**Background**

Growers of head lettuce on raised, film-covered beds still cut by hand, stooping, and cannot find enough people. We are a young company and want our first self-propelled head-lettuce harvesters working on growers' farms next season. The machine cuts a whole bed in one pass and brings the heads to a crew who ride on it, trim and pack. We expect to change details after the first season.

**Goals**

- Cut every head across the bed, at any height from the bed's surface to 30 mm above it, and raise the cutting edge at least 400 mm above the furrow bottoms for turning.
- Carry up to 40 kg of cut heads on their way to the crew.
- Give the crew and their crates at least 7.5 m² of floor between them, rated for 1,000 kg.
- Drive at up to 7 km/h, and climb a 15% slope fully laden.
- Turn within a swept radius of 6 m.

**Constraints**

- Volume: 25 machines a year.
- Beds lie at 1.8 m centres. They are 1.4 m wide on top, stand 150 mm above the furrow bottoms and lean up to 3° sideways. One furrow may drop 100 mm below its neighbour, and all four wheels must stay on the ground.
- Crates are 600 x 400 x 240 mm, filled four abreast.
- Stowed, the machine passes a gateway 3.0 m wide and a shed door 3.0 m high. Empty, it weighs no more than 2.7 t.
- It works in mud, stones and loose film, and is hosed down daily. Whatever touches the heads must suit food.
- A stone in the cut must stop the cut, not break the drive.
- The driver and the crew can each stop all driven motion. The stop function meets performance level d of ISO 13849-1.

# The design

**What the beds and the gateway fix**

Furrows at 1.8 m centres set the track at 1,800 mm. Tyres 270 wide leave 1,530 between them, so they clear the top of a 1,400 bed by 65 a side. How far its flanks spread below that must be asked of the growers. The head must reach past the bed on both sides: the belt is 1,500 wide and the walls beside it stand 1,520 apart.

The cutting head goes in front, so the chassis passes only over a bed that is already cut. A belt at 28° climbs to above the engine, and a tray leads the heads on to a deck at the back.

| Choice | Taken | Alternative | Why it loses |
|---|---|---|---|
| Steering | Both axles | Front axle only | At a mean 27.5° the front corner sweeps 6.6 m, against 4.7 m |
| Deck | 2.1 m wide with two folding sides | Fixed, 2.6 m wide, to clear each gatepost by 200 | It needs 2.9 m of length for 7.5 m², which puts its load 700 behind the rear axle instead of 500 |
| Rear axle | Rocks | Fixed | A 100 mm drop in one furrow hangs a wheel in the air |
| Blade | Thin strip in tension | The same strip untensioned | It sags about 90 mm under its own weight |
| Blade drive | Crank above, levers down | Crank beside the blade | Bearings and motor would run in mud and film |

**A 2 mm blade across the bed**

The knife works like a bow saw. Two levers pivot at 805 high. A tie rod joins them 192 above the pivots, and the blade joins them 639 below. Drawing the tie rod to 17 kN puts 17 x 192/639 = 5.1 kN into the blade. Its sag falls to 5.8 N/m x 1.6²/(8 x 5,100) = 0.4 mm. At the screw holes 64 mm² of steel remain, so the stress is 80 MPa.

A crank of 1.7 throw rocks the left lever 120 above its pivot. The stroke is 2 x 1.7 x 639/120 = 18 mm, at up to 12 Hz. The crank has its own two bearings, so the motor's shaft carries only torque. A 40 bar relief lets a stone stall it in mid-stroke. Near the stroke's ends the crank multiplies the force, so rod and levers must be worked out for a stall there.

**From stem to crate**

A slack curtain of 56 stainless rods on three toothed strands runs at the belt's speed and sweeps the heads onto the belt. Three pairs of small rams change its shape for the crop. Finger cleats every 105 mm hold the heads on the slope.

The belt drops the heads onto a padded 20° tray. Its open lip feeds four crates on a stand whose top is 1,050 above the ground. There is no powered take-away belt, so the speed at which the crew changes crates sets the harvesting speed.

**Following the bed**

The head swings on a cradle pinned to two masts and rolls ±5° about an axis along the belt. The lift moves the blade from about 47 mm above the furrow bottoms, where the parking skids touch the ground, to 520. A feeler near each side of the bed measures height. The lift rams' lever is shortest, 554 mm, at the bottom.

| Axis | Needs | Has |
|---|---|---|
| Each wheel, laden, 15% slope plus 15% rolling drag | 31.8 kN x 0.30/4 x 0.325 m = 780 N m | 1,500 N m rated |
| Lift, two 40 mm rams | about 12.7 kN m, estimated | 2 x 1,257 mm² x 18 MPa x 0.554 m = 25 kN m at the relief, 18 rated |
| Roll, 25/16 ram | 40 kg at the belt's edge: 392 N x 0.75 m = 294 N m; the leaning head adds to it, to be tested | 760 N m rated |
| Belt | 184 N of slope and about 160 N of friction, on 60 mm: 21 N m | 100 N m rated |
| Knife | stem force to be tested | 10 N m rated: 1.1 kN at the blade in mid-stroke |
| Curtain | drag of the heads to be tested | 60 N m rated |
| Steering, each axle | scrub in mud to be tested | 15 kN rated |
| Each folding side with its rail | about 53 kg at 0.35 m and 34 kg at 0.715 m: 420 N m | 1,300 N m rated |
| Curtain's nose, tower and tail arms | weight and drag to be tested | 370, 260 and 125 N m rated |

**Axles under an overhung deck**

The deck's middle lies 500 behind the rear axle. A full tonne there adds 12.4 kN to that axle and takes 2.6 kN off the front one, where the head's weight helps. With half the empty mass also on the rear axle, each rear wheel carries 11.6 kN. It stands 210 outside its kingpin: 2.4 kN m on a 60 mm pin gives 115 MPa.

The rear axle rocks 5.3° each way, which is 166 mm across the track. A second pin 600 behind it takes the wheels' torque.

Six 40 x 80 x 4 deck beams carry the deck's edge, 610 outside the rails. If 5 kN stands on one edge over two beams, each sees 2.5 kN x 610 mm/16,200 mm³ = 94 MPa. In the middle of an open side its lever is 985: 152 MPa, and about 30 more from the side's own weight.

The folding sides' hinges need 50 mm beside that edge, a slot in which a foot could catch. The deck's sheet therefore reaches 43 over it, cut out round the hinge plates and screwed down along the edge. It ends 7 from the open side, whose edge turns past it at 2.8. If 1 kN stands on its lip, spread over 200, the sheet sees 1,000 N x 43 mm/533 mm³ = 81 MPa.

On plain wet sheet the crew could slip. Grip strips 25 wide lie on the deck and the folding sides, at most 90 apart, so that a boot meets one. The driver stands on a rubber mat, and one more strip lies along the edge that he steps over. The strips make hosing down a little slower.

**Pieces for 25 machines a year**

At this volume, and with changes expected, dedicated tooling does not pay. Pieces are drawn as flat or folded blanks, straight tubes and plain turned parts.

| Family | Material | Process and what it asks |
|---|---|---|
| Chassis, axles, guards | S355 | Sawn tube and laser-cut plate, welded, galvanised; closed tubes need drain holes |
| Head frame, belt walls, tanks, tray | Stainless 304 | Laser-cut, folded, sawn, welded; single-thickness sheets with open folds |
| Gantry | S235, with S355 front plates | Cut, welded, powder coated; threads masked |
| Hood and box covers | DC01 sheet | Laser-cut, folded, powder coated |
| Pivot pins, sleeves, crank | 42CrMo4 | Turned, zinc plated |
| Blade | Stainless 420 | Laser-cut, hardened, ground from both faces |
| Floors | Aluminium 5052, 4 mm | Laser-cut, the platforms' and helm's also folded; about 200 kg lighter than steel |
| Idlers, sprockets, slide strips | Acetal, HDPE | Turned, cut, sawn |

Engine, pumps, wheel motors, rams, valves, wheels, bearings, belt, rod chain, grip strips, controls and safety relay are bought.

**Oil, wires and stopping**

A 55 kW diesel drives a tandem travel pump and a double gear pump. At 2,200 rpm the head's section gives 31 l/min, against 28 for knife and curtain together; leakage can use up the difference, so their top speeds are to be measured. Hoses and looms cross to the head beside the lift pivot, with slack for its swing. The oil tank holds 92 l and has a baffle.

The belt motor's relief is set at 48 bar. Even without losses that is 200 cm³ x 4.8 MPa/2π = 153 N m, within the 155 N m of its coupling; at 75 bar a jammed belt would put about 200 N m into it. The 48 bar setting leaves 1% for the valve's tolerance and its rise in pressure as it opens, so the setting must come down by what these need. The stall test has to confirm it.

Three stop buttons, one at the helm and one on each crew post, and a mat under the driver act on both channels of a safety relay. When it drops, the pump centres, the spring brakes close and the valves lose power. The front axle can still be steered by hand.

**Building and service**

1. Weld and galvanise the chassis with its front axle. Pin in the rear axle, and fit wheels, engine, tanks, helm and deck.
2. Pin in the cradle.
3. Build the head on its own: belt, gantry, knife, curtain, covers.
4. Hoist the head onto the cradle. Add bonnet, crate stand and platforms, then fill, bleed and test every stop.

The crate stand unscrews so that the bonnet can slide off rearward with the head in place. A side door reaches the dipstick and air cleaner.

**Check against the brief**

| Target | Verdict |
|---|---|
| Whole bed, 0 to 30 mm above it | Met by geometry: 1,520 clear, blade down to 47 mm above the furrow; cut quality, and how the skids pass the bed's shoulders, to be tested |
| Edge raised 400 mm | Met: 520 |
| 40 kg of heads | Met on belt torque: 21 of 100 N m |
| 7.5 m² of floor | Met: 8.7 m², of which the crate stand covers 1.0 |
| 1,000 kg on the floor | Deck beams met: about 180 MPa of S355's 355; platforms and axle balance to be tested |
| 7 km/h | Met: 46 l/min per axle needed, 62 available |
| 15% slope | Torque met: 780 of 1,500 N m, or 820 at 2.4 t empty; grip in mud to be tested |
| 6 m swept radius | Met by geometry: 4.7 m; to be driven |
| 3° lean, 100 mm drop | Met one at a time: 5° of roll about the 28° axis leans the blade 4.4°, and the rear axle has 166 mm. Missed when the bed leans one way and the furrows tip the chassis 3.2° the other: that lean of 6.2° asks for 7.0° of roll. Before release the head must roll 7.5° each way, on a longer roll ram; now it meets the cradle's arms at 5.5°, and its room beside the helm's screen and above the tray's sides has to be worked out |
| Four crates abreast | Met: 1,600 on a 1,640 stand |
| Gateway and door, 3.0 m | Met: 2.59 wide, 2.69 high |
| 2.7 t empty | Met at the 2.2 t design mass; a tally of pieces comes nearer 2.4 t, so weigh the first machine |
| Food contact, hosing | Belt and tray pad are food-grade; the curtain's rubber strands are not yet specified so, and must be. Hosing, mud and loose film to be tested |
| Stone stops the cut | To be tested, once a stall near the stroke's ends is worked out |
| Stops, level d | The relay is level d; the whole chain, with a valve that sticks, to be worked out and validated |
| 25 a year | Met: no dedicated tooling. A start next season is not shown: suppliers' delivery times are to be asked |

Weak spots that stay open:

- A crop divider that strikes a post bends its own bolted post at about 1.2 kN. That spares the head frame, which yields near 5 kN a side. If tests show that stones in the furrow bend the post too, it needs a stronger tube.
- The curtain has no tensioner. If worn strands jump their teeth, one must be added.
- The two hinges of each folding side stand 37 above the floor, as their pins must lie above it. They are in line with the end rails, beside the crew's way and not in it. They can still trip someone, so they need sloped covers, which the model lacks.

Two misses I do not accept: the model still lacks the 7.5° roll with its longer ram, and food-grade strands for the curtain.

design.py (build123d, millimetres) builds the pieces and their assembly, and ends with product, the parts list, where each made piece names the folder of its shop programs. Its other words: bodies: what moves as one, the first standing still; joins: how the copies of a body hold; joints: a tree, each at 0 in the pose drawn; stops: copies that meet at the end of a range; loops: pins that close a linkage; couples: gears, screws, belts and cables; rolls: how it runs on the floor; cables: drawn only; order: each copy with the way it comes from, and how far; show: about six seconds of the product at work; along: threaded on before the wire is fixed; digs: goes into the ground; carries: the load of its use; yearly: how many are made in a year; spec: the ratings, loads, sizes and flows of such a product; drives: what moves each axis; tools: tool points with their payload. Part 1 of 6:

FILE: design.py
"""Self-propelled head-lettuce harvester. x points to the machine's left, y rearward from the hood's lip, z up."""
import math
from contextlib import contextmanager

from build123d import *


# ---------------------------------------------------------------- sizes
SIDES = (1, -1)  # left, right
BEND = 1.5  # inside radius of every fold, in thicknesses
CLEAR = {3: 3.4, 5: 5.5, 6: 6.6, 8: 9, 10: 11, 12: 13.5, 14: 15.5, 16: 17.5}  # clearance holes
END_PLAY = 0.5  # at the end of a boss, in a welded fork or under a cap
FLOAT = 2  # of two pivots in line between weldments, one locates, and the other has this much more play each way
EDGE_BREAK, LONG_EDGE = 0.3, 100  # laser-cut metal is broken this much; it is drawn on the long edges of the large panels
VENT = 12  # drain holes in tubes that are galvanised or welded shut
RIVET_NUT = {6: (9, 5, 13), 8: (11, 8, 18), 10: (13, 8, 20)}  # as set: hole, where the thread starts, length
WASHER = {6: (6.4, 12, 1.6), 10: (10.5, 20, 2), 12: (13, 24, 2.5)}  # ISO 7089

# Running gear
TRACK, WHEEL_R, TYRE_W, RIM_D = 1800, 325, 270, 305
FRONT_Y, REAR_Y = 2850, 4750
AXLE, AXLE_Z, AXLE_L = 100, 520, 1280
KINGPIN_X, KINGPIN_D, KINGPIN_BOSS_D, KINGPIN_BOSS_L = 690, 60, 90, 150
KINGPIN_BUSH_D, KINGPIN_FLANGE = KINGPIN_D + 5, 2.5
KINGPIN_COLLAR, KINGPIN_PROUD, KINGPIN_ROOT = 80, 10, 4  # the collar stands out of both faces of its plate, for two fillet welds of 6 throat
KNUCKLE_Z, KNUCKLE_T, MOTOR_PLATE_X, MOTOR_PLATE_T, GUSSET_Y = 420, 20, 740, 15, 100
KINGPIN_SEAT, KINGPIN_JOURNAL = KNUCKLE_Z + KNUCKLE_T + KINGPIN_PROUD, KINGPIN_BOSS_L + 2 * KINGPIN_FLANGE + END_PLAY
GEARMOTOR_D, GEARMOTOR_BOLT, HUB_FACE, STUD_CIRCLE = 140, 62, 117, 140
STEER_ARM, STEER_PIN, STEER_STROKE = (620, 190), (330, 170), 85
BALL_W, ROD_END_D, ROD_END_W, ROD_END_THREAD = 21, 42, 15, (26, 66)  # ISO 12240-4 series K male rod end M16
FORK_GAP, FORK_WEB_T = BALL_W + 0.5, 20  # each rod end sits in a fork: a cheek on a web
FORK_TURN, STEER_WEB, TIE_WEB = 35, (70, 34), (50, 26)  # a web's length, and how far it is from the pin
STEER_Z, STEER_FOOT_X, STEER_FOOT_Y = KNUCKLE_Z + KNUCKLE_T + FORK_GAP / 2, 140, 26
TRACK_ROD = math.dist(STEER_ARM, STEER_PIN)
ROD_END_REACH = 44  # from a rod end's eye to the rod that it is screwed into
TAIL_PIN_Y, HANGER_T, RADIUS_ARM_X, RADIUS_ARM_TURN, YOKE_L = 5350, 15, 120, 20, 340  # the rear axle rocks on two pins in line

# Chassis and deck
RAIL_X, RAIL_W, RAIL_H, RAIL_TOP, RAIL_FRONT = 400, 80, 120, 730, 2760
RAIL_BOTTOM, RAIL_IN, RAIL_OUT = RAIL_TOP - RAIL_H, RAIL_X - RAIL_W / 2, RAIL_X + RAIL_W / 2
DECK_Y, DECK_L, DECK_W, DECK_TOP, DECK_PITCH = 5250, 2500, 2100, 810, 492
RAIL_REAR = DECK_Y + DECK_L / 2
CROSS_Y, CROSS_HOLE_X = (2980, REAR_Y, TAIL_PIN_Y, 6200), 320
DECK_BEAM_Y = [DECK_Y + (k - 2.5) * DECK_PITCH for k in range(6)]
DECK_SCREW_X = (100, 900)
JOIST, DECK_STRINGER_X, HELM_STRINGER_X = (40, 30, 2), [370 * k for k in range(-2, 3)], (780, 1030, 1285)  # one lies under the deck's seam, one under the helm's open edge
HINGE_X, HINGE_Z, PLATFORM_W, PLATFORM_GAP, PLATFORM_RIBS = 1075, 830, 650, 25, 535
HINGE_Y = 2 * PLATFORM_RIBS
DECK_LIP, DECK_EDGE_Y = HINGE_X + 18, [(k - 3.5) * 0.6 * DECK_PITCH for k in range(8)]  # the deck's sheet reaches over the slot at the hinges, and the platform's edge turns past it; its screws along that edge
RAIL_PIN, LINK_PIN = (PLATFORM_GAP + PLATFORM_W + 40, DECK_TOP - 20 - HINGE_Z), (90, -120)  # from the hinge: two sides of the parallelogram that keeps a rail upright
RAIL_FOOT, RAIL_TONGUE, ENABLE_X = 30, 80, 330  # a post's foot above its pin, how far the foot plates reach into it; the crew's buttons on the rear guards
HORN_PIN, PLATFORM_RAM_Z, PLATFORM_SCREW_Y = (-70, -110), 665, (-1150, 100, 1150)
LUG_REACH = 50  # from a face to the pin of a large ram
ENGINE_Y, CRANK_Z, MOUNT_X, MOUNT_Y, RADIATOR_Y, MOUNT_Z = 3880, 640, 315, (3320, 3740), 3165, 660
STAY_T, STAY_EAR = 5, (-40, 320)  # the cooler's stays meet its ears this far from its feet
BRACE, BRACE_FOOT_Y, BRACE_SLOPE = 60, 3165, 60
BONNET_W, BONNET_FRONT, BONNET_L, BONNET_H, BONNET_SCREW_Y = 696, 3070, 905, 390, (3520, 3720, 3920)
DOOR_AT, DOOR_L, DOOR_H, DOOR_KNOB = (3720, 945), 470, 310, (218, 110)
OUTRIGGER_Y, HELM_Y, HELM_OUT, TANK_OUT = (3420, 3900), (3300, 3900), 1350, 1190
TANK_Y, TANK_L, TANK_SEAM, FILLER, UNION_Z = sum(OUTRIGGER_Y) / 2, 430, 194, (0, -130, 54), 60
TANKS = {"oil": (-690, 420, 520, 190), "fuel": (-1045, 260, 360, 95)}  # x, width, height, half the pitch of its bolts; 92 and 39 litres
UNION, SUCTION, FUEL_UNION = (42, 32), (54, 44), (16, 8)  # outside and bore
UNIONS = {"oil": {"suction": (140, SUCTION), "charge": (50, UNION), "return": (-140, UNION)}, "fuel": {"return": (40, FUEL_UNION), "suction": (-40, FUEL_UNION)}}
BAFFLE_X, BAFFLE_L, BAFFLE_H, DRAIN_X = -20, 330, 380, 70
HATCH_Y, HATCH_D, HATCH_SCREWS, GAUGE_AT, GAUGE_PITCH = 70, 180, [(105, 60 * k) for k in range(6)], (-120, 410), 127
FLOOR_IN, FLOOR_OUT, FLOOR_SCREW_X, COLUMN_X, COLUMN_H, COLUMN_BOLT = 450, 1305, (780, 1260), 1030, 390, 59
FLOOR_HOLES, TOE_BOARD, TOE_FROM = [(x, 3380) for x in (COLUMN_X - 97, COLUMN_X + 97, 555)], 100, 720
MAT_AT, MAT_SIZE, MAT_T, MAT_SCREW = (1035, 3650), (460, 440), 14, (215, 205)
CONSOLE_W, CONSOLE_H, CONSOLE_D, CONSOLE_SCREW_Z, HELM_WHEEL_Z = 260, 450, 170, (60, 390), 330
CONSOLE_Z, CONSOLE_T, CONSOLE_BASE_T = RAIL_BOTTOM + 4 + 20 + COLUMN_H, 3, 6
CONTROLS = {"Stop button": (0, 135), "Key switch": (-32, 82), "Reset button": (32, 82), "Drive lever": (-97, 120), "Joystick": (97, 120), "Touch screen": (0, 32)}
RELAY_Z, RELAY_SCREW, FUSE_AT, FUSE_SCREW = 320, 62, (-70, 60), 32
CONSOLE_LAMP_Z, CONSOLE_HOLE, GROMMET, CASE_Z, CASE_SCREW, BOARD_HOLES = 400, (97, 35), 32, 190, 102, (130, 90)
BOARD, BOARD_R, BOARD_T, PLUG_X, PLUG_Y = (140, 100), 3, 1.6, (45, 15, -15, -45), -33
BATTERY_AT, BATTERY_SIZE, BATTERY_ROD = (610, 3660), (175, 353, 190), 92
BATTERY_LID_Z, PUMP_SIZE, BRAKE_VALVE_Y, BRAKE_SCREW = 240, 165, 4130, 24
PUMP_TOP = CRANK_Z + PUMP_SIZE / 2
SHELF_Y, SHELF_Z, SHELF_BOLT = 4230, 620, (130, 50)
CREW_X, CREW_H, TRAY_Z, TRAY_SLOPE, TRAY_ARM, TRAY_SCREW_Y = 760, 1050, 1370, 20, 370, (-310, -30)
TRAY_HEAD, TRAY_LIP, TRAY_RIM, TRAY_PAD_T = (800, -390), (690, 130), (30, 170), 20  # half its width and y down the slope, at each end; its sides' height at both
STAND, STAND_TOP, STAND_W, STAND_X, STAND_RAIL_Y = 30, 1050, 1640, 555, (4110, 4590)  # takes four 600 x 400 x 240 crates side by side, one for each row
STAND_FOOT_T, STAND_SCREW = 4, 32
STAND_SCREWS = [(s * STAND_X + k * STAND_SCREW, y) for s in SIDES for k in SIDES for y in DECK_BEAM_Y[:2]]
CREW_LAMP_Z, CREW_STOP_Z, LAMP_SCREW, STOP_SCREW = 40, 230, 12, 30  # down from the post's top; half the pitch of their screws
GUARD, GUARD_TOP, STILE_FOOT, RUNG_Z, KNEE_Z, CHAIN_Z = 40, 1800, 400, (420, 610), (900, 1340), (1250, 1700)  # tube, and the top of its posts
LADDER_X, RUNG_L, KNEE_L, END_RAIL_L = 240, 440, 680, 520
GUARD_X, GUARD_POST_L = LADDER_X + KNEE_L + GUARD, GUARD_TOP - RAIL_TOP

# Pivots with 30 mm pins
PIN_D, BOSS_D, BUSH_D, BUSH_FLANGE, FORK_T, NARROW_FORK, WIDE_FORK = 30, 50, 34, 2, 10, 80, 120
FORK_HOLE = PIN_D + 0.3
PIN_HEAD, PIN_PROUD, CAP_T = (40, 6), 2, 5  # a pin's head stands clear of its fork, so that the cap's bolt cannot squeeze the fork
KEEPER_D, KEEPER_AT = 8, 32  # a screw this far from the axis holds the cap, and with it the pin, to one side of the fork

# Pivots on a bolted sleeve: its size, the bolt, the width over the fork
SLEEVES = {"Hinge sleeve": (16, 10, 32), "Lug sleeve": (16, 10, 37), "Tower sleeve": (16, 10, 52), "Ram sleeve": (20, 12, 46)}
SLEEVE_PLAY = 0.5

# Conveyor: u runs up the belt from the nose roller's axis, w square to it
SLOPE, NOSE = 28, (700, 235)
BELT_W, BELT_T, BELT_L, NOSE_R, DRUM_R = 1500, 3, 3200, 30, 60
DRUM_W = NOSE_R - DRUM_R
CLEAT_PITCH, CLEAT_H, CLEAT_L, FINGER = 104, 24, 1430, 26
WALL_X, WALL_T, WALL_FROM, WALL_TO, WALL_LOW, WALL_FOLD = 760, 3, 190, 3330, -130, 120
CROSS_U, STRIP_PITCH, STRIP_T, STRIP_FROM, STRIP_TO = (400, 1225, 2050, 2875), 320, 8, 120, 3080
STRIP_W, STRIP_LIP, STRIP_SINK, STRIP_SCREW_U, RUNNER_W, RUNNER_T = 30, 5, 15.4, 150, 20, 6
STRIP_GROOVE = RUNNER_W + 0.5
EDGE_WHEEL_U, EDGE_WHEEL_D, EDGE_FLANGE = (800, 1650), 50, 5
CHEEK_X, CHEEK_T, CHEEK_TO = WALL_X + WALL_T, 8, 640
CHEEK_OUT = CHEEK_X + CHEEK_T
TAKE_UP_X, TAKE_UP_EAR, TAKE_UP_LUG, TAKE_UP_T, TAKE_UP_TRAVEL = 855, 115, 330, 10, 20
NOSE_WALL, NOSE_NECK = 10, 28
FEELER_AT, FEELER_SWING, FEELER_X, FEELER_W, FEELER_SHAFT_X = (48, -84), 40, 560, 50, (500, 826)
FEELER_D, FEELER_BOSS_D, FEELER_BOSS_L, FEELER_BUSH_D, SENSOR_SCREW, SENSOR_SPACER = 20, 32, 40, 23, 29, 15
GRUB = (FEELER_D - 0.05) / 2 + 6  # from the feeler shaft's axis to the top of a grub screw
FEELER_T, FEELER_RAKE, FEELER_LEG, FEELER_SOLE = 3, 42, 59, 18  # as it hangs, 35 below the blade
SKID_W, SKID_T, SKID_Y, SKID_Z = 60, 6, (745, 830), 112
LEG_Y, LEG_OUT, LEG_Z, LEG_T = 1056, 895, (160, 385), 8
PAD_T, DRUM_BOLT, DRUM_JOURNAL, HAT_H, HAT_BOLT = 15, 58.5, 60, 143, (102, 40)
HAT_HALF, GUARD_SCREW = 75, (35, 100)  # the guards' screws, from the motor's face
MOTOR_PILOT, MOTOR_BOLT, SMALL_PILOT, SMALL_BOLT = 82.55, 53.2, 63, 40  # SAE A two-bolt flange; the small motor's
MOTOR_SHAFT, KEY, KEY_AT, KEY_FLOOR, KEYWAY = 25, (8, 40), 212.5, 8.5, 15.8  # DIN 6885 A 8 x 7 x 40
ROLL_U, ROLL_W, ROLL, ROLL_RAM_W, ROLL_RAM_X, ROLL_BEAM_H = (1800, 2780), -290, 5, -510, 280, 80
DOUBLER_T, DOUBLER_HEAD, DOUBLER_FOOT = 6, (200, 110), (55, WALL_LOW - ROLL_BEAM_H - 10)  # half its width and w, at each end
FORK_WING = 340  # the front roll fork stiffens its beam this far to each side
LIFT_U, LIFT_RAM_U, LIFT_RAM_Y, LIFT = 2940, 1900, 3080, (-3, 7)
UPRIGHT_W, UPRIGHT_D, UPRIGHT_T, UPRIGHT_Z, CHEEK_TOP, GANTRY_BOLT_Z = 50, 80, 5, (330, 830), 760, (665, 735, 805)
UPRIGHT_X = CHEEK_OUT + UPRIGHT_W / 2
STEP_Y, STEP_OUT, STEP_Z, STEP_SENSOR_X, U_BOLT_X = 1090, 1115, (310, 530), 995, 30
VALVE_Y, VALVE_Z, VALVE_IN, VALVE_OUT, VALVE_FRONT, VALVE_H, VALVE_X = 1860, 800, 885, 1130, 1700, 240, 990

# Gantry and knife
BEAM, BEAM_Y, BEAM_Z, BEAM_L, GANTRY_T = 80, 565, 805, 2 * CHEEK_X, 10
GANTRY_WEB_Z, GANTRY_LAND = (648, 890), 12  # a web boxes each end of the gantry, in line with a cheek
GANTRY_FRONT, GANTRY_BACK = BEAM_Y - BEAM / 2 - GANTRY_T, BEAM_Y + BEAM / 2 + GANTRY_T
BOX_OUT, LEFT_BOX_IN, RIGHT_BOX_IN, BOX_FRONT, BOX_Z, BOX_CORNER = 920, 225, 335, 490, (805, 1030), 38
BOX_SCREW_X, BOX_POST, BOX_SEAM, SEAM_GAP = {1: (270, 800), -1: (800,)}, (375, 963), 520, 2
COVER_LUG_AT, COVER_LUG_T, COVER_TAB_T = (-405, 572), 6, 3
LID_X, LID_Z, LID_L, LID_H, LID_D, LID_SCREW, LID_SCREW_Z = 437, 905, 380, 170, 40, 208, 64
LID_POST, COVER_STUD = (LID_X + LID_SCREW, LID_Z + LID_SCREW_Z), (828, 830)
LEVER_X, LEVER_T, TIE_UP, CONROD_UP, BLADE_DOWN, THROW, CRANK_X = 845, 20, 192, 120, 639, 1.7, 430  # the blade's stroke is 18
LEVER_FRONT = BEAM_Y - LEVER_T / 2
SHIM, SHIM_T, SPOT_FACE = (16, 22), 1, 26  # a DIN 988 shim ring in a spot face takes up the end play of each bush on a lever
EYE_T = LEVER_T - SHIM_T  # what the spot face leaves, measured from the bush's side
CONROD_L, CRANK_AT_Z = LEVER_X - CRANK_X, BEAM_Z + CONROD_UP - THROW
CONROD_T, BIG_END, SMALL_END = 15, 67.97, 18  # seats of a 6008 bearing and of a bush
SEAL_GAP, SEAL_CORD = 2.6, 3.5  # an O-ring lies on each end of that bush, squeezed by a quarter
JOURNAL, MAIN_BEARING, MAIN_BEARING_W, BEARING_SPACER = 40, 80, 18, 27  # the crank runs in two 6208 bearings
CRANK_COLLAR, CRANK_PIN_L, CRANK_COLLAR_L, JOURNAL_L = 48, 21, 6.6, 70
HOUSING_SPIGOT, HOUSING_FLANGE, HOUSING_LIP, HOUSING_BOLT = (100, 59), (150, 35), (70, 3), 44.5  # diameter and length
BEARINGS_L, HOUSING_L, PILOT_DEPTH = 2 * MAIN_BEARING_W + BEARING_SPACER, HOUSING_SPIGOT[1] + HOUSING_FLANGE[1], 7
EXTERNAL_CIRCLIP_T = 1.75  # ring thickness
EXTERNAL_CIRCLIP_LUG = 6  # height of the lugs, across the ring
EXTERNAL_CIRCLIP_B = 4.4  # ring's width opposite the gap
EXTERNAL_CIRCLIP_HOLE = 2.5  # plier holes
EXTERNAL_CIRCLIP_WIDE = 5.0  # width of a lug, along the ring
EXTERNAL_CIRCLIP_GROOVE = 37.5  # groove diameter
EXTERNAL_CIRCLIP_GAP = 5.6  # gap between the lugs, fitted
INTERNAL_CIRCLIP_T = 2.5  # ring thickness
INTERNAL_CIRCLIP_LUG = 8.5  # height of the lugs, across the ring
INTERNAL_CIRCLIP_B = 7  # ring's width opposite the gap
INTERNAL_CIRCLIP_HOLE = 3  # plier holes
INTERNAL_CIRCLIP_GROOVE = 83.5  # groove diameter
INTERNAL_CIRCLIP_GAP = 10.0  # gap between the lugs, fitted
SHAFT_CLIP, BORE_CLIP = (EXTERNAL_CIRCLIP_GROOVE, 1.85), (INTERNAL_CIRCLIP_GROOVE, 2.65)  # DIN 471 40 and DIN 472 80: the groove's diameter and width
BLADE_W, BLADE_T, BLADE_BEVEL, BLADE_PULL, BLADE_SCREW_IN = 40, 2, 4, 1, (25, 39)  # it is pulled along its centroid, behind the middle
STAY_Z, STAY_BOLT_X = 920, (-400, 290)
POST_X, POST_D, POST_WALL, POST_Z, POST_BOLTS, POST_BOLT_X = 835, 35, 5, (130, 745), (665, 730), 880
POST_Y = GANTRY_FRONT - 8 - POST_D / 2
LEVER_GUARD_X, LEVER_PAD_T, LEVER_PAD_Z, LEVER_PAD_SCREW = 931, 25, 660, 20
DIVIDER_X, DIVIDER_T, DIVIDER_KNEE, DIVIDER_L, DIVIDER_H, DIVIDER_Z, DIVIDER_FLARE, DIVIDER_TIP = 785, 4, 240, 370, 108, 125, 42, 240
SOCKET_L, SOCKET_H, SOCKET_Z, SOCKET_END_T = 64.5, 80, 190, 10
DIVIDER_PIVOT, DIVIDER_KEEPER, DIVIDER_FLOAT, DIVIDER_HINGE_T = (540, 212), (440, 192), 12, 10
POST_PIN_Z = SOCKET_Z - SOCKET_H / 2 - 3  # a loosened socket rests on this pin
SOCKET_X, SOCKET_BRACE_T = DIVIDER_X + DIVIDER_T + SLEEVE_PLAY + DIVIDER_HINGE_T, 6

# Hood and rod curtain
HOOD_AT, HOOD_TILT, HOOD_DEPTH, HOOD_LIP, HOOD_X, HOOD_CHEEK_T = (8, 818), 5, 360, 682, 812, 6
HOOD_LIP_SCREWS, HOOD_SCREW_Y, HOOD_BOLT_X, HOOD_BOLT_Z = (-645, 0, 645), 262, (715, 750), 875
HOOD_ARM = (GANTRY_FRONT - 8 - HOOD_AT[0]) / math.cos(math.radians(HOOD_TILT)) - 20 * math.tan(math.radians(HOOD_TILT)) - 40
GUARD_RAIL_AT = (100, 1022)
DRIVE_SHAFT, LOWER_SHAFT, REAR_SHAFT, SHAFT_D, SHAFT_WALL = (175, 715), (125, 365), (1465, 1075), 45, 3
STRAND_X, STRAND_W, STRAND_R, DRUM_OF_IDLER, IDLER_W, SPROCKET_TEETH = (-655, 0, 655), 30, 50, 39, 44, 14
ROD_D, ROD_L, RODS, FIRST_ROD = 5, 1356, 56, 6  # three teeth to a rod, at the sprockets' pitch
ROD_OUT = 2.5  # from the pitch line: the rods lie in grooves across the strands' backs
GUIDE_SHAFT, GUIDE_D, GUIDE_TURN, TOP_SAG = (830, 718), 78, 180, 570  # holds the pulling run under the gantry
STRAND_PATH = [(*DRIVE_SHAFT, STRAND_R), (*LOWER_SHAFT, STRAND_R), (330, 550, 290), (300, 1160, 880), (700, 1220, 740), (*REAR_SHAFT, STRAND_R),
               (GUIDE_SHAFT[0], GUIDE_SHAFT[1] - GUIDE_D / 2 - 4 + TOP_SAG, -TOP_SAG)]
# Nose, tower and tail stand at the rams' slack ends, where the curtain hangs 90 above the blade. All three only lift it from there, and together they leave it slack.
NOSE_PIVOT, NOSE_ARM_X, NOSE_BAR, NOSE_RAM, NOSE_SWING = (400, 650), 820, (140, 540), ((60, 1005), (95, 542)), (0, 6)
NOSE_ARM_T, TAIL_T = 6, 8
TOWER_PIVOT, TOWER_X, TOWER_GAP, TOWER_T, TOWER_BAR, TOWER_RAM, TOWER_SWING = (960, 870), 816, 42, 5, (935, 1056), ((720, 982), (945, 1110)), (0, 7)
TOWER_IN, TOWER_TIE_HOLES = TOWER_X - TOWER_GAP / 2 - TOWER_T, [(968 + 28 * k, 1083 + 14 * k) for k in range(2)]
TAIL_PIVOT, TAIL_X, TAIL_BAR, TAIL_RAM, TAIL_SWING, TAIL_BEARING_TURN = (1160, 1195), 780, (1240, 1188), ((1015, 985), (1270, 1125)), (0, 12), 160
HOSE_CLAMP_X, BEAM_CLAMP_X = 497, -50
BRACKET_HOLES = ((42, 0), (69, -16), (69, 16))  # UCFB204 bracket bearing
SHOULDER, EYE_W = 20.25, 20  # ISO 7379 shoulder screw 16 x 20, and the eyes that turn on it


# ---------------------------------------------------------------- sketches and features
def turn2(point, angle):
    """A point of the plane turned about its origin."""
    c, s = math.cos(math.radians(angle)), math.sin(math.radians(angle))
    return point[0] * c - point[1] * s, point[0] * s + point[1] * c


def less(point, origin):
    return point[0] - origin[0], point[1] - origin[1]


def on_slope(u, w):
    """y and z of a point of the conveyor."""
    y, z = turn2((u, w), SLOPE)
    return NOSE[0] + y, NOSE[1] + z


def tangents(circles):
    """The straight runs of a band that goes anticlockwise round circles (x, y, r); a negative r is passed on its other side."""
    runs = []
    for (x0, y0, r0), (x1, y1, r1) in zip(circles, circles[1:] + circles[:1]):
        way = math.atan2(y1 - y0, x1 - x0) + math.asin((r0 - r1) / math.hypot(x1 - x0, y1 - y0))
        nx, ny = math.sin(way), -math.cos(way)
        runs.append(((x0 + r0 * nx, y0 + r0 * ny), (x1 + r1 * nx, y1 + r1 * ny)))
    return runs


def band(circles):
    """That band as a closed line; r = 0 gives a sharp corner."""
    runs = tangents(circles)
    with BuildLine() as line:
        for (a, b), (c, _), circle in zip(runs, runs[1:] + runs[:1], circles[1:] + circles[:1]):
            Line(a, b)
            if circle[2]:
                TangentArc(b, c, tangent=less(b, a))
    return line.line


def pierced(face, holes=(), slots=(), windows=()):
    """A face less holes (x, y, d), slots (x, y, length, d, angle) and windows (sketches)."""
    with BuildSketch() as sketch:
        add(face)
        for x, y, d in holes:
            with Locations((x, y)):
                Circle(d / 2, mode=Mode.SUBTRACT)
        for x, y, length, d, angle in slots:
            with Locations((x, y)):
                SlotCenterToCenter(length, d, rotation=angle, mode=Mode.SUBTRACT)
        for window in windows:
            add(window, mode=Mode.SUBTRACT)
    return sketch.sketch


def outline(corners, holes=(), slots=(), windows=()):
    """A polygon through corners (x, y) or (x, y, radius)."""
    with BuildSketch() as sketch:
        Polygon(*[c[:2] for c in corners], align=None)
        for c in corners:
            if len(c) > 2:
                fillet(sketch.vertices().sort_by_distance((*c[:2], 0))[0], c[2])
    return pierced(sketch.sketch, holes, slots, windows)


def wrapped(circles, holes=(), slots=(), windows=()):
    """The outline of a lug or lever: straight flanks between round ends."""
    with BuildSketch() as sketch:
        make_face(band(circles).edges())
    return pierced(sketch.sketch, holes, slots, windows)


def oblong(x0, y0, x1, y1, r=0, holes=(), slots=(), windows=()):
    return outline([(x, y, r) if r else (x, y) for x, y in ((x0, y0), (x1, y0), (x1, y1), (x0, y1))], holes, slots, windows)


def disc(d, holes=(), windows=()):
    return pierced(Face(Wire.make_circle(d / 2)), holes, windows=windows)


def four(x, y, d):
    return [(i * x, k * y, d) for i in SIDES for k in SIDES]


def bracket_holes(at, angle, d):
    return [(at[0] + turn2(p, angle)[0], at[1] + turn2(p, angle)[1], d) for p in BRACKET_HOLES]


def raise_(sketch, height, plane=Plane.XY, mode=Mode.ADD):
    """Extrudes a sketch from a plane, in the part that is being built."""
    extrude(plane * sketch, amount=height, dir=plane.z_dir, mode=mode)


def fold(plane, a, b, t, angle, wall, holes=(), slots=(), windows=()):
    """Adds an edge flange along a to b (the sheet lies to its left). wall: its flat length, or its corners, measured from b. Returns the flange's plane."""
    a, b = plane.from_local_coords(a), plane.from_local_coords(b)
    edge, width = Plane(b, x_dir=a - b, z_dir=plane.z_dir), (a - b).length
    pivot = Axis(edge.from_local_coords((0, 0, t + BEND * t if angle > 0 else -BEND * t)), edge.x_dir * math.copysign(1, angle))
    section = Face(Wire.make_polygon([edge.from_local_coords(p) for p in ((0, 0, 0), (width, 0, 0), (width, 0, t), (0, 0, t))]))
    revolve(section, pivot, abs(angle))
    flange = Plane(pivot.position + (b - pivot.position).rotate(Axis((0, 0, 0), pivot.direction), abs(angle)), x_dir=edge.x_dir, z_dir=edge.z_dir.rotate(Axis((0, 0, 0), pivot.direction), abs(angle)))
    corners = wall if isinstance(wall, list) else [(0, 0), (width, 0), (width, wall), (0, wall)]
    raise_(outline(corners, holes, slots, windows), t, flange)
    return flange


def setback(t):
    """What a square fold takes from an outside size."""
    return t + BEND * t


def bore(at, way, d, depth, mode=Mode.SUBTRACT):
    """A hole from a point along a direction, in the part that is being built."""
    with Locations(Plane(at, z_dir=way).location):
        Cylinder(d / 2, depth, align=(Align.CENTER, Align.CENTER, Align.MIN), mode=mode)


def boss(at, way, d, length):
    bore(at, way, d, length, Mode.ADD)


def plate(sketch, t):
    with BuildPart() as part:
        raise_(sketch, t)
    return part.part


def deburred(panel, longer=LONG_EDGE):
    """A plate or folded panel whose outline is broken on both faces. The break is drawn on its long edges only"""
    with BuildPart() as part:
        add(panel)
        beside = {}
        for face in part.faces():
            for edge in face.outer_wire().edges():
                beside.setdefault(edge, []).append(face)
        sharp = [e for e, pair in beside.items() if len(pair) == 2 and pair[0].normal_at(e @ 0.5).dot(pair[1].normal_at(e @ 0.5)) < 0.5]
        chamfer([e for e in sharp if e.length > longer], EDGE_BREAK)
    return part.part


def other_hand(shape):
    with BuildPart() as part:
        add(shape)
        mirror(about=Plane.XY, mode=Mode.REPLACE)
    return part.part


def box_tube(w, h, wall, length, across=(), upright=(), top=(), bottom=(), mitres=(0, 0)):
    """Hollow section along x, w wide and h high. Holes (x, d) go across it, upright through it, or through its top or bottom wall; mitres lean its ends in plan."""
    with BuildPart() as tube:
        with BuildSketch(Plane.YZ):
            RectangleRounded(w, h, 2 * wall)
            RectangleRounded(w - 2 * wall, h - 2 * wall, wall, mode=Mode.SUBTRACT)
        extrude(amount=length / 2 + w, both=True)
        for end, mitre in zip((-1, 1), mitres):
            split(bisect_by=Plane((end * length / 2, 0, 0), z_dir=(-end, end * math.tan(math.radians(mitre)), 0)))
        for x, d in across:
            bore((x, -w / 2, 0), (0, 1, 0), d, w)
        for x, d in upright:
            bore((x, 0, h / 2), (0, 0, -1), d, h)
        for s, holes in zip(SIDES, (top, bottom)):
            for x, d in holes:
                bore((x, 0, s * h / 2), (0, 0, -s), d, wall + 1)
    return tube.part


def sunk(places, d):
    """Holes for cap screws that clamp a tube's bottom wall; their heads pass through the top one."""
    return {"bottom": [(x, CLEAR[d]) for x in places], "top": [(x, 1.5 * d + 4) for x in places]}


def riveted(places, d):
    """Holes for rivet nuts."""
    return [(x, RIVET_NUT[d][0]) for x in places]


def vents(length):
    return [(s * (length / 2 - 40), VENT) for s in SIDES]


def round_tube(d, wall, length, holes=()):
    """Tube along z about its middle, with cross holes (z, d) along x."""
    with BuildPart() as tube:
        Cylinder(d / 2, length)
        Cylinder(d / 2 - wall, length, mode=Mode.SUBTRACT)
        for z, size in holes:
            bore((-d / 2, 0, z), (1, 0, 0), size, d)
    return tube.part


def spun(steps, hole=0, edge=1, lead=0.5):
    """Revolves steps (diameter, length) from z = 0 up, in the part that is being built; both ends and the mouths of the hole are chamfered."""
    z, points = 0, []
    for d, length in steps:
        points += [(d / 2, z), (d / 2, z + length)]
        z += length
    first, last, r = points[0][0], points[-1][0], hole / 2
    if edge:
        points = [(first - edge, 0), (first, edge), *points[1:-1], (last, z - edge), (last - edge, z)]
    inside = [(r + lead, z), (r, z - lead), (r, lead), (r + lead, 0)] if hole and lead else [(r, z), (r, 0)]
    revolve(Plane.XZ * outline(points + inside), Axis.Z)


def turned(steps, hole=0, edge=1, lead=0.5, tapped=()):
    """A turned piece; tapped: blind holes (z of the mouth, d, depth) on its axis, drilled three pitches deeper at the core size."""
    with BuildPart() as part:
        spun(steps, hole, edge, lead)
        for z, d, depth in tapped:
            way, pitch = (0, 0, -1 if z else 1), {6: 1, 12: 1.75, 16: 2}[d]
            bore((0, 0, z), way, d, depth)
            bore((0, 0, z), way, round(d - pitch + 0.01, 1), depth + 3 * pitch)
    return part.part


def keyed_bore(d, key, reach):
    """A bore with its DIN 6885 keyway, a D10 sliding fit, toward +x."""
    with BuildSketch() as sketch:
        Circle(d / 2)
        Rectangle(reach, key + 0.06, align=(Align.MIN, Align.CENTER))
    return sketch.sketch


# ---------------------------------------------------------------- pivots, shared by the whole machine
def pivot_boss(fork):
    return turned([(BOSS_D, fork - 2 * (BUSH_FLANGE + END_PLAY))], BUSH_D)


def pivot_pin(fork, t):
    length = fork + 2 * t + PIN_PROUD
    return turned([PIN_HEAD, (PIN_D - 0.1, length)], tapped=[(PIN_HEAD[1] + length, 12, 24)])


def fork_holes(angle):
    """For a pin, and tapped for its cap's tail in that direction."""
    return [(0, 0, FORK_HOLE), (*turn2((KEEPER_AT, 0), angle), KEEPER_D)]


def make_pivot_boss():
    return pivot_boss(NARROW_FORK)


def make_floating_boss():
    return pivot_boss(NARROW_FORK - 2 * FLOAT)


def make_axle_boss():
    return pivot_boss(WIDE_FORK)


def make_pivot_pin():
    return pivot_pin(NARROW_FORK, FORK_T)


def make_axle_pin():
    return pivot_pin(WIDE_FORK, HANGER_T)


def make_pin_cap():
    """Bolted to the pin's end; its tail is screwed to the fork."""
    return plate(wrapped([(0, 0, PIN_HEAD[0] / 2), (KEEPER_AT, 0, 12)], [(0, 0, CLEAR[12]), (KEEPER_AT, 0, CLEAR[KEEPER_D])]), CAP_T)


def make_pin_boss():
    return turned([(30, 30)], 12, lead=0)  # tapped M12 for a shoulder screw


def make_arm_hub():
    return turned([(30, EYE_W)], 16.1)


def make_floating_hub():
    return turned([(30, EYE_W - 2 * FLOAT)], 16.1)


def make_eye_spacer():
    return turned([(25, (TOWER_GAP - EYE_W) / 2 - 0.25)], 16.5, edge=0.5, lead=0)


def make_eye_washer():
    return turned([(38, 5)], 16.5, edge=0.5, lead=0)  # faced on both sides, as it sets the eye's play


def make_sleeve(name):
    d, bolt, fork = SLEEVES[name]
    return turned([(d - 0.05, fork + SLEEVE_PLAY)], bolt + 0.5, edge=0.5, lead=0)


def make_hinge_sleeve():
    return make_sleeve("Hinge sleeve")


def make_lug_sleeve():
    return make_sleeve("Lug sleeve")


def make_tower_sleeve():
    return make_sleeve("Tower sleeve")


def make_ram_sleeve():
    return make_sleeve("Ram sleeve")


def make_ram_lug():
    return plate(wrapped([(-21, -LUG_REACH, 0), (21, -LUG_REACH, 0), (0, 0, 21)], [(0, 0, 20.3)]), 10)


# ---------------------------------------------------------------- axles
def make_axle_tube():
    return box_tube(AXLE, AXLE, 6, AXLE_L, across=[(0, BOSS_D)])


def make_kingpin_eye():
    return plate(wrapped([(-190, -40, 0), (0, 0, KINGPIN_BOSS_D / 2 + 14), (-190, 40, 0)], [(0, 0, KINGPIN_BOSS_D + 0.4)]), 10)


def make_kingpin_boss():
    return turned([(KINGPIN_BOSS_D, KINGPIN_BOSS_L)], KINGPIN_BUSH_D)


def make_kingpin():
    collar = KNUCKLE_T + 2 * KINGPIN_PROUD
    with BuildPart() as pin:
        add(turned([(KINGPIN_COLLAR, collar), (KINGPIN_D - 0.1, KINGPIN_JOURNAL)], tapped=[(collar + KINGPIN_JOURNAL, 16, 30)]))
        fillet(pin.edges().filter_by(GeomType.CIRCLE).sort_by_distance((0, 0, collar))[0], KINGPIN_ROOT)
    return pin.part


def make_kingpin_cap():
    return plate(disc(KINGPIN_D + 18, [(0, 0, CLEAR[16])]), 10)


def make_knuckle_top():
    face, arm = MOTOR_PLATE_X + MOTOR_PLATE_T - KINGPIN_X, (STEER_ARM[0] - KINGPIN_X, STEER_ARM[1])
    notch = oblong(face - 1, -50, face + 20, 50, 5)  # clears the gearmotor's flange
    return plate(wrapped([(-40, -95, 20), (face + 5, -115, 0), (face + 5, 115, 0), (*arm, 30)], [(0, 0, KINGPIN_COLLAR + 0.3), (*arm, 16)], windows=[notch]), KNUCKLE_T)


def fork_cheek(length, apart):
    return plate(wrapped([(s * length / 2, -apart - FORK_WEB_T, 0) for s in (-1, 1)] + [(length / 2, -apart, 0), (0, 0, 22), (-length / 2, -apart, 0)], [(0, 0, 16)]), FORK_T)


def fork_web(length):
    return plate(oblong(-length / 2, 0, length / 2, FORK_GAP), FORK_WEB_T)


def make_knuckle_cheek():
    return fork_cheek(*STEER_WEB)


def make_knuckle_web():
    return fork_web(STEER_WEB[0])


def make_knuckle_plate():
    up = KNUCKLE_Z - WHEEL_R
    return plate(outline([(-112, -108, 70), (112, -108, 70), (112, up), (-112, up)], [(0, 0, GEARMOTOR_D + 0.5), *four(GEARMOTOR_BOLT, GEARMOTOR_BOLT, CLEAR[12])]), MOTOR_PLATE_T)


def make_knuckle_gusset():
    return plate(outline([(0, 0), (-85, 0), (-85, -15), (-15, -130), (0, -130)]), 10)


def make_steering_bracket():
    y = STEER_PIN[1] - AXLE / 2
    return plate(outline([(-40, -y), (40, -y), (40, 46, 10), (-40, 46, 10)], [(0, s * STEER_FOOT_Y, CLEAR[12]) for s in SIDES]), 15)


def make_track_rod():
    length = round(TRACK_ROD - 2 * ROD_END_REACH)
    return turned([(28, length)], tapped=[(0, 16, 30), (length, 16, 30)])


def make_axle_pad():
    return box_tube(60, RAIL_BOTTOM - AXLE_Z - AXLE / 2, 4, 60)


def make_axle_saddle():
    """Straddles the front axle and takes the wheels' torque into a rail."""
    half, top = AXLE / 2 + 0.3, RAIL_TOP - 40 - AXLE_Z
    return plate(outline([(-85, top, 10), (-85, -45, 10), (-half, -45), (-half, AXLE / 2), (half, AXLE / 2), (half, -45), (85, -45, 10), (130, 100, 20), (130, top, 10)]), 10)


def make_axle_hanger():
    up = RAIL_TOP - 12 - AXLE_Z
    return plate(wrapped([(0, 0, 45), (95, up, 0), (-95, up, 0)], fork_holes(90)), HANGER_T)


RADIUS_ARM_RUN = TAIL_PIN_Y - REAR_Y - AXLE


def make_radius_arm():
    """Two of them and the yoke take the rear wheels' torque and yaw to the second pin."""
    length = RADIUS_ARM_RUN / math.cos(math.radians(RADIUS_ARM_TURN))
    return box_tube(60, 80, 5, length, upright=[(s * (length / 2 - 50), VENT) for s in SIDES], mitres=(-RADIUS_ARM_TURN, -RADIUS_ARM_TURN))


def make_axle_yoke():
    return box_tube(AXLE, AXLE, 6, YOKE_L, across=[(0, BOSS_D)])


# ---------------------------------------------------------------- chassis, deck and platforms
def make_rail():
    middle = (RAIL_FRONT + RAIL_REAR) / 2
    return box_tube(RAIL_W, RAIL_H, 6, RAIL_REAR - RAIL_FRONT, top=riveted([y - middle for y in BONNET_SCREW_Y], 8))


def make_cross_member():
    """Its holes drain it in the zinc bath; the front one's take the rivet nuts of the cooler's stays."""
    return box_tube(WIDE_FORK, 80, 6, 2 * RAIL_IN, upright=riveted([s * CROSS_HOLE_X for s in SIDES], 10))


LIFT_AT = on_slope(LIFT_U, ROLL_W)
MAST_H = round(LIFT_AT[1]) - 90 - RAIL_TOP


def make_mast():
    return box_tube(NARROW_FORK, 80, 6, MAST_H, across=[(40 - MAST_H / 2, VENT)])


BRACE_RUN = LIFT_AT[0] - 40 - BRACE_FOOT_Y
BRACE_L = BRACE_RUN / math.cos(math.radians(BRACE_SLOPE))


def make_mast_brace():
    """Takes the lift rams' thrust from a mast back into its rail."""
    return box_tube(BRACE, BRACE, 4, BRACE_L, upright=[(s * (BRACE_L / 2 - 70), VENT) for s in SIDES], mitres=(BRACE_SLOPE - 90, BRACE_SLOPE))


def make_mast_lug():
    return plate(wrapped([(-30, -190, 0), (30, -190, 0), (0, 0, 40)], fork_holes(-90)), FORK_T)


def make_engine_bracket():
    return plate(outline([(-35, -40, 10), (RAIL_IN - MOUNT_X, -40), (RAIL_IN - MOUNT_X, 40), (-35, 40, 10)], [(0, 0, CLEAR[12])]), 10)


CROSS_TOP = RAIL_TOP - 12


def make_cooler_stay():
    """From the front cross member up to an ear of the cooler; about its lower bolt, y rearward."""
    t, slope, foot, r = STAY_T, 65, 25, BEND * STAY_T
    sin, cos = math.sin(math.radians(slope)), math.cos(math.radians(slope))
    length = (RADIATOR_Y + STAY_EAR[0] - CROSS_Y[0] - foot - (r + t) * sin - (r + t) * (1 - sin)) / cos
    risen = (r + t) * (1 - cos) + length * sin + (r + t) * cos
    hole = MOUNT_Z + 40 + STAY_EAR[1] - CROSS_TOP - risen
    with BuildPart() as stay:
        raise_(outline([(-20, -20, 6), (20, -20, 6), (20, foot), (-20, foot)], [(0, 0, CLEAR[10])]), t)
        leg = fold(Plane.XY, (20, foot), (-20, foot), t, slope, length)
        fold(leg, (40, length), (0, length), t, 90 - slope, [(0, 0), (40, 0), (40, hole + 20, 6), (0, hole + 20, 6)], [(20, hole, CLEAR[10])])
    return stay.part


def make_helm_outrigger():
    middle = (RAIL_IN + HELM_OUT) / 2
    return box_tube(80, 60, 5, HELM_OUT - RAIL_IN, top=riveted([x - middle for x in FLOOR_SCREW_X], 8) + riveted([COLUMN_X + s * COLUMN_BOLT - middle for s in SIDES], 10))


def make_helm_stringer():
    length = HELM_Y[1] - HELM_Y[0] - 80
    return box_tube(40, 40, 3, length, bottom=vents(length))


def make_tank_outrigger():
    middle = -(RAIL_IN + TANK_OUT) / 2
    return box_tube(80, 60, 5, TANK_OUT - RAIL_IN, top=riveted([x + s * bolt - middle for x, _, _, bolt in TANKS.values() for s in SIDES], 8))


def make_shelf():
    """Carries the chassis valves on the left rail and the filters on the right."""
    return plate(oblong(-170, -130, 170, 85, 10, [(s * SHELF_BOLT[0], z, 10) for s in SIDES for z in (-SHELF_BOLT[1], -2 * SHELF_BOLT[1])]), 10)


def make_deck_beam():
    return box_tube(40, DECK_TOP - RAIL_TOP, 4, DECK_W - 80, top=riveted([s * x for s in SIDES for x in (*DECK_SCREW_X, STAND_X - STAND_SCREW, STAND_X + STAND_SCREW)], 6))


def joist(length):
    return box_tube(*JOIST, length, bottom=vents(length))


def make_deck_stringer():
    return joist(DECK_PITCH - 40)


def make_deck_edge():
    return box_tube(40, 40, 3, DECK_L, top=riveted(DECK_EDGE_Y, 6))


def deck_panel():
    middle = DECK_W / 4
    notch = oblong(CREW_X - middle - 28, -DECK_L / 2 - 10, CREW_X - middle + 28, -DECK_L / 2 + 48, 4)
    holes = [(x - middle, y - DECK_Y, CLEAR[6]) for x in DECK_SCREW_X for y in DECK_BEAM_Y[::5] + DECK_BEAM_Y[2:3]]
    holes += [(x - middle, y - DECK_Y, CLEAR[6]) for x, y in STAND_SCREWS if x > 0]
    holes += [(DECK_W / 2 - 20 - middle, y, CLEAR[6]) for y in DECK_EDGE_Y]
    forks = [oblong(DECK_W / 2 - 2 - middle, k * HINGE_Y - 24, DECK_LIP - middle + 10, k * HINGE_Y + 24, 4) for k in SIDES]  # round the hinge plates
    return plate(oblong(1 - middle, -DECK_L / 2, DECK_LIP - middle, DECK_L / 2, 5, holes, windows=[notch, *forks]), 4)


def make_deck_plate():
    return deburred(deck_panel())


def make_deck_hinge():
    low = DECK_TOP - 40 - HINGE_Z  # its nose is the stop for the open platform, its leg carries the rail's link
    gap, (x, z) = PLATFORM_GAP, LINK_PIN
    corners = [(-60, low), (-60, low - 28, 5), (-10, low - 28, 30), (x - 20, z - 22, 20), (x + 22, z - 22, 20), (x + 22, z + 12, 20), (62, low), (18, low, 2), (18, 21, 17), (-gap, 21, 20), (-gap, low)]
    return plate(outline(corners, [(0, 0, 16.3), (x, z, 16.3)]), 10)


def make_rail_lug():
    back = PLATFORM_GAP + PLATFORM_W - RAIL_PIN[0]
    return plate(wrapped([(back, -14, 0), (0, 0, 18), (back, 14, 0)], [(0, 0, 16.3)]), 10)


def make_rail_foot():
    """Two of them are a post's fork, about its pin on the platform; the dog leg reaches round the folded platform's edge to the link."""
    (x, z), half, tongue, top = LINK_PIN, GUARD / 2 + 6, GUARD / 2 - 4.2, RAIL_FOOT + RAIL_TONGUE
    corners = [(-half, -24, 18), (32, -24, 12), (x - 28, z - 22, 20), (x + 32, z - 22, 20), (58, RAIL_FOOT, 30),
               (tongue, RAIL_FOOT), (tongue, top, 5), (-tongue, top, 5), (-tongue, RAIL_FOOT), (-half, RAIL_FOOT)]
    return plate(outline(corners, [(0, 0, 16.3), (x, z, 16.3)]), 10)


def rail_link_blank():
    length = math.hypot(*RAIL_PIN)
    return plate(wrapped([(0, 0, 20), (length, 0, 20)], [(0, 0, 16.3), (length, 0, 16.3)]), 10)


def make_rail_link():
    return deburred(rail_link_blank())


def make_platform_hinge():
    low = DECK_TOP - 40 - HINGE_Z
    return plate(wrapped([(0, 0, 18), (PLATFORM_GAP, low + 6, 0), (PLATFORM_GAP, low + 34, 0)], [(0, 0, 16.3)]), 10)


def make_platform_horn():
    low = DECK_TOP - 40 - HINGE_Z
    return plate(wrapped([(*HORN_PIN, 21), (PLATFORM_GAP + 40, low - 35, 0), (PLATFORM_GAP + 40, low, 0), (PLATFORM_GAP, low, 0)], [(*HORN_PIN, 20.3)]), 10)


def make_platform_stringer():
    return box_tube(40, 40, 3, DECK_L, top=riveted(PLATFORM_SCREW_Y, 6))


def make_platform_rib():
    return box_tube(40, 40, 3, PLATFORM_W - 80, upright=vents(PLATFORM_W - 80))


def make_platform_joist():
    return joist(PLATFORM_RIBS - 40)


def platform_panel():
    """Its toe boards stand along the rail and across the ends."""
    t = 4
    out, half = PLATFORM_W - 1, DECK_L / 2 - setback(t)
    with BuildPart() as floor:
        raise_(oblong(0, -half, out, half, holes=[(x, y, CLEAR[6]) for x in (20, PLATFORM_W - 20) for y in PLATFORM_SCREW_Y]), t)
        fold(Plane.XY, (out, 4 - half), (out, half - 4), t, 90, TOE_BOARD - setback(t))
        for s in SIDES:
            fold(Plane.XY, *[(x, s * half) for x in (out - 4, PLATFORM_W - END_RAIL_L)[::s]], t, 90, TOE_BOARD - setback(t))
    return floor.part


def make_platform_plate():
    return deburred(platform_panel())


def guard_tube(length, holes=()):
    return box_tube(GUARD, GUARD, 3, length, across=holes)


def make_guard_post():
    return guard_tube(GUARD_POST_L, [(GUARD_POST_L / 2 - 30, VENT)])


def make_stile():
    """A post that goes on down to carry a step; its holes take the chains' hooks."""
    length, middle = GUARD_TOP - STILE_FOOT, (GUARD_TOP + STILE_FOOT) / 2
    return guard_tube(length, [(z - middle, VENT) for z in CHAIN_Z])


def make_rung():
    return guard_tube(RUNG_L, vents(RUNG_L))


def make_knee_rail():
    return guard_tube(KNEE_L, vents(KNEE_L))


def make_rear_guard():
    middle = (LADDER_X + GUARD_X) / 2
    return box_tube(GUARD, GUARD, 3, KNEE_L + 2 * GUARD, **sunk([ENABLE_X + s * STOP_SCREW - middle for s in SIDES], 6))


def make_end_rail():
    return guard_tube(END_RAIL_L, vents(END_RAIL_L)[:1])


def make_platform_rail():
    return guard_tube(2 * HINGE_Y + GUARD)


def make_platform_knee_rail():
    return guard_tube(2 * HINGE_Y - GUARD, vents(2 * HINGE_Y - GUARD))


def make_crew_post():
    places = [CREW_H / 2 - z + s * half for z, half in ((CREW_LAMP_Z, LAMP_SCREW), (CREW_STOP_Z, STOP_SCREW)) for s in SIDES]
    return box_tube(40, 40, 3, CREW_H, across=[(40 - CREW_H / 2, VENT)], **sunk(places, 6))


TRAY_ARM_LOW = JOIST[1] + 20
TRAY_ARM_Y = TRAY_ARM_LOW * math.tan(math.radians(TRAY_SLOPE)) - TRAY_ARM / 2


def make_tray_arm():
    """The tray's screws pass its lower wall and clamp its upper one."""
    with BuildPart() as arm:
        add(box_tube(40, 40, 3, TRAY_ARM, mitres=(0, TRAY_SLOPE)))
        for y in TRAY_SCREW_Y:
            bore((y - TRAY_ARM_Y, -20, 0), (0, 1, 0), CLEAR[6], 4)
            bore((y - TRAY_ARM_Y, 20, 0), (0, -1, 0), 13, 4)
    return arm.part


def make_tray_bar():
    return box_tube(*JOIST, 2 * CREW_X + 40, bottom=riveted([s * CREW_X for s in SIDES], 6))

def tray_corners(inset=0):
    return [(s * (x - inset), y) for s, (x, y) in ((-1, TRAY_HEAD), (1, TRAY_HEAD), (1, TRAY_LIP), (-1, TRAY_LIP))]


def tray_panel():
    """A chute as wide as the belt: the heads that the crew doesn't pick up to trim run over its open lip into the crates."""
    t, relief, corners = 2, 2, tray_corners()
    long = math.dist(TRAY_HEAD, TRAY_LIP) - 2 * relief
    with BuildPart() as tray:
        raise_(outline(corners), t)
        for a, b, (last, first) in ((corners[1], corners[2], TRAY_RIM), (corners[3], corners[0], TRAY_RIM[::-1])):
            ends = [tuple(Vector(p) + (Vector(q) - Vector(p)).normalized() * relief)[:2] for p, q in ((a, b), (b, a))]
            fold(Plane.XY, *ends, t, 90, [(0, 0), (long, 0), (long, last, 15), (0, first, 15)])
        half = TRAY_LIP[0] - 6
        for s, y in zip(SIDES, (TRAY_LIP[1], TRAY_HEAD[1])):
            fold(Plane.XY, (s * half, y), (-s * half, y), t, -90, 15)
    return tray.part


def make_trimming_tray():
    return deburred(tray_panel())


STAND_LEG = STAND_TOP - 2 * STAND - DECK_TOP - 4 - STAND_FOOT_T
STAND_BEARER = (DECK_BEAM_Y[0] - STAND / 2 - 5, STAND_RAIL_Y[1] + STAND / 2 + 5)


def make_stand_foot():
    return plate(oblong(-STAND_SCREW - 12, -20, STAND_SCREW + 12, 20, 6, [(0, 0, VENT), *[(s * STAND_SCREW, 0, CLEAR[6]) for s in SIDES]]), STAND_FOOT_T)


def make_stand_leg():
    return box_tube(STAND, STAND, 2, STAND_LEG)


def make_stand_bearer():
    return box_tube(STAND, STAND, 2, STAND_BEARER[1] - STAND_BEARER[0])


def make_crate_rail():
    return box_tube(STAND, STAND, 2, STAND_W)


def make_bonnet():
    t = 2
    half, drop = BONNET_W / 2 - setback(t), BONNET_H - 2 * setback(t)
    with BuildPart() as bonnet:
        raise_(oblong(-half, 0, half, BONNET_L), t)
        for s, a, b in ((1, (half, 0), (half, BONNET_L)), (-1, (-half, BONNET_L), (-half, 0))):
            along = lambda y: BONNET_L - (y - BONNET_FRONT) if s > 0 else y - BONNET_FRONT
            louvres = [(along(DOOR_AT[0] + 40 * k), 170, 180, 16, 90) for k in range(-4, 5)]
            y, z = along(DOOR_AT[0]), RAIL_TOP + BONNET_H - setback(t) - DOOR_AT[1]
            doorway = oblong(y - DOOR_L / 2 + 35, z - DOOR_H / 2 + 15, y + DOOR_L / 2 - 35, z + DOOR_H / 2 - 15, 15)
            knobs = [(y + k * DOOR_KNOB[0], z - DOOR_KNOB[1], RIVET_NUT[6][0]) for k in SIDES]
            flank = fold(Plane.XY, a, b, t, -90, drop, knobs, windows=[doorway]) if s > 0 else fold(Plane.XY, a, b, t, -90, drop, slots=louvres)
            low, high = sorted((along(LIFT_AT[0] + 55), along(BONNET_FRONT + BONNET_L)))  # the foot lies behind the mast, so that the bonnet slides off rearward
            fold(flank, (high, drop), (low, drop), t, 90, 65, [(along(y) - low, RAIL_X - BONNET_W / 2 - BEND * t, CLEAR[8]) for y in BONNET_SCREW_Y])
    return bonnet.part


def make_bonnet_back():
    """Shuts the engine off from the deck, down to below the top of the deck's front beam; about the middle of its top edge."""
    half, low = BONNET_W / 2, 10 - BONNET_H
    return plate(outline([(-half, low), (half, low), (half, 0, setback(2)), (-half, 0, setback(2))]), 2)


def make_service_door():
    """Opens on the dipstick, the oil filler and the air cleaner. Its lower edge is folded for stiffness."""
    t = 2
    half, high = DOOR_L / 2, DOOR_H / 2
    with BuildPart() as door:
        corners = [(-half, -high), (half, -high), (half, high, 10), (-half, high, 10)]
        raise_(outline(corners, [(s * DOOR_KNOB[0], DOOR_KNOB[1], CLEAR[6]) for s in SIDES], [(40 * k, 0, 180, 16, 90) for k in range(-4, 5)]), t)
        fold(Plane.XY, (-half, -high), (half, -high), t, 90, 14)
    return door.part


def tank_side(liquid):
    """One side of a tank."""
    t, (_, width, height, _) = 2, TANKS[liquid]
    half, high, bottom = TANK_L / 2 - t, height - t, width / 2 - setback(t)
    with BuildPart() as wall:
        raise_(outline([(-half, setback(t)), (half, setback(t)), (half, high, 4), (-half, high, 4)]), t)
        fold(Plane.XY, (-half, setback(t)), (half, setback(t)), t, 90, bottom, [(half, bottom - DRAIN_X, 20)])
    return wall.part


def make_tank_side():
    return tank_side("oil")


def make_fuel_tank_side():
    return tank_side("fuel")


def tank_shell(liquid, top=(), front=(), ends=SIDES, seam=0):
    """Top, ends and feet; with one end only, its top stops at a seam. top and front: holes, about the tank's middle and up from its foot."""
    t, (_, width, height, bolt) = 2, TANKS[liquid]
    wide, half, drop = width / 2 + 5, TANK_L / 2 - setback(t), height + 4 - 2 * setback(t)
    holes = {1: [(x, UNION_Z, size[0] + 0.3) for x, size in UNIONS[liquid].values()], -1: front}
    with BuildPart() as shell:
        raise_(oblong(-wide, -half if -1 in ends else seam, wide, half if 1 in ends else seam, holes=top), t)
        for s in ends:
            end = fold(Plane.XY, (s * wide, s * half), (-s * wide, s * half), t, -90, drop, [(wide + s * x, height + 4 - setback(t) - z, d) for x, z, d in holes[s]])
            foot = (OUTRIGGER_Y[1] - OUTRIGGER_Y[0] - TANK_L) / 2 - BEND * t
            fold(end, (2 * wide, drop), (0, drop), t, 90, foot + 16, [(wide + k * bolt, foot, CLEAR[8]) for k in SIDES])
    return shell.part


def hatch_holes(d, y=0):
    return [(turn2((r, 0), angle)[0], y + turn2((r, 0), angle)[1], d) for r, angle in HATCH_SCREWS]


def make_tank_shell():
    gauge = [(GAUGE_AT[0], GAUGE_AT[1] + s * GAUGE_PITCH / 2, 12.5) for s in SIDES]
    return tank_shell("oil", [FILLER, (0, HATCH_Y, HATCH_D), *hatch_holes(RIVET_NUT[6][0], HATCH_Y)], gauge, [-1], TANK_SEAM)


def make_tank_end():
    """The oil tank is too deep to be folded with both its ends."""
    return tank_shell("oil", ends=[1], seam=TANK_SEAM)


def fuel_tank_panel():
    return tank_shell("fuel", [FILLER])


def make_fuel_tank_shell():
    return deburred(fuel_tank_panel())


def make_tank_baffle():
    """Sends the returning oil to the front wall and back before it is drawn again."""
    return plate(outline([(0, 0), (0, BAFFLE_H), (-BAFFLE_L, BAFFLE_H, 30), (-BAFFLE_L, 0)]), 2)


def make_tank_lid():
    return plate(disc(HATCH_D + 56, hatch_holes(CLEAR[6])), 4)


def make_filler_neck():
    return round_tube(60, 3, 40)


def make_tank_union():
    return turned([(UNION[0], 24)], UNION[1])  # weld socket; the hose's tail counts with the hose


def make_suction_union():
    return turned([(SUCTION[0], 24)], SUCTION[1])


def make_fuel_union():
    return turned([(FUEL_UNION[0], 24)], FUEL_UNION[1], lead=0)
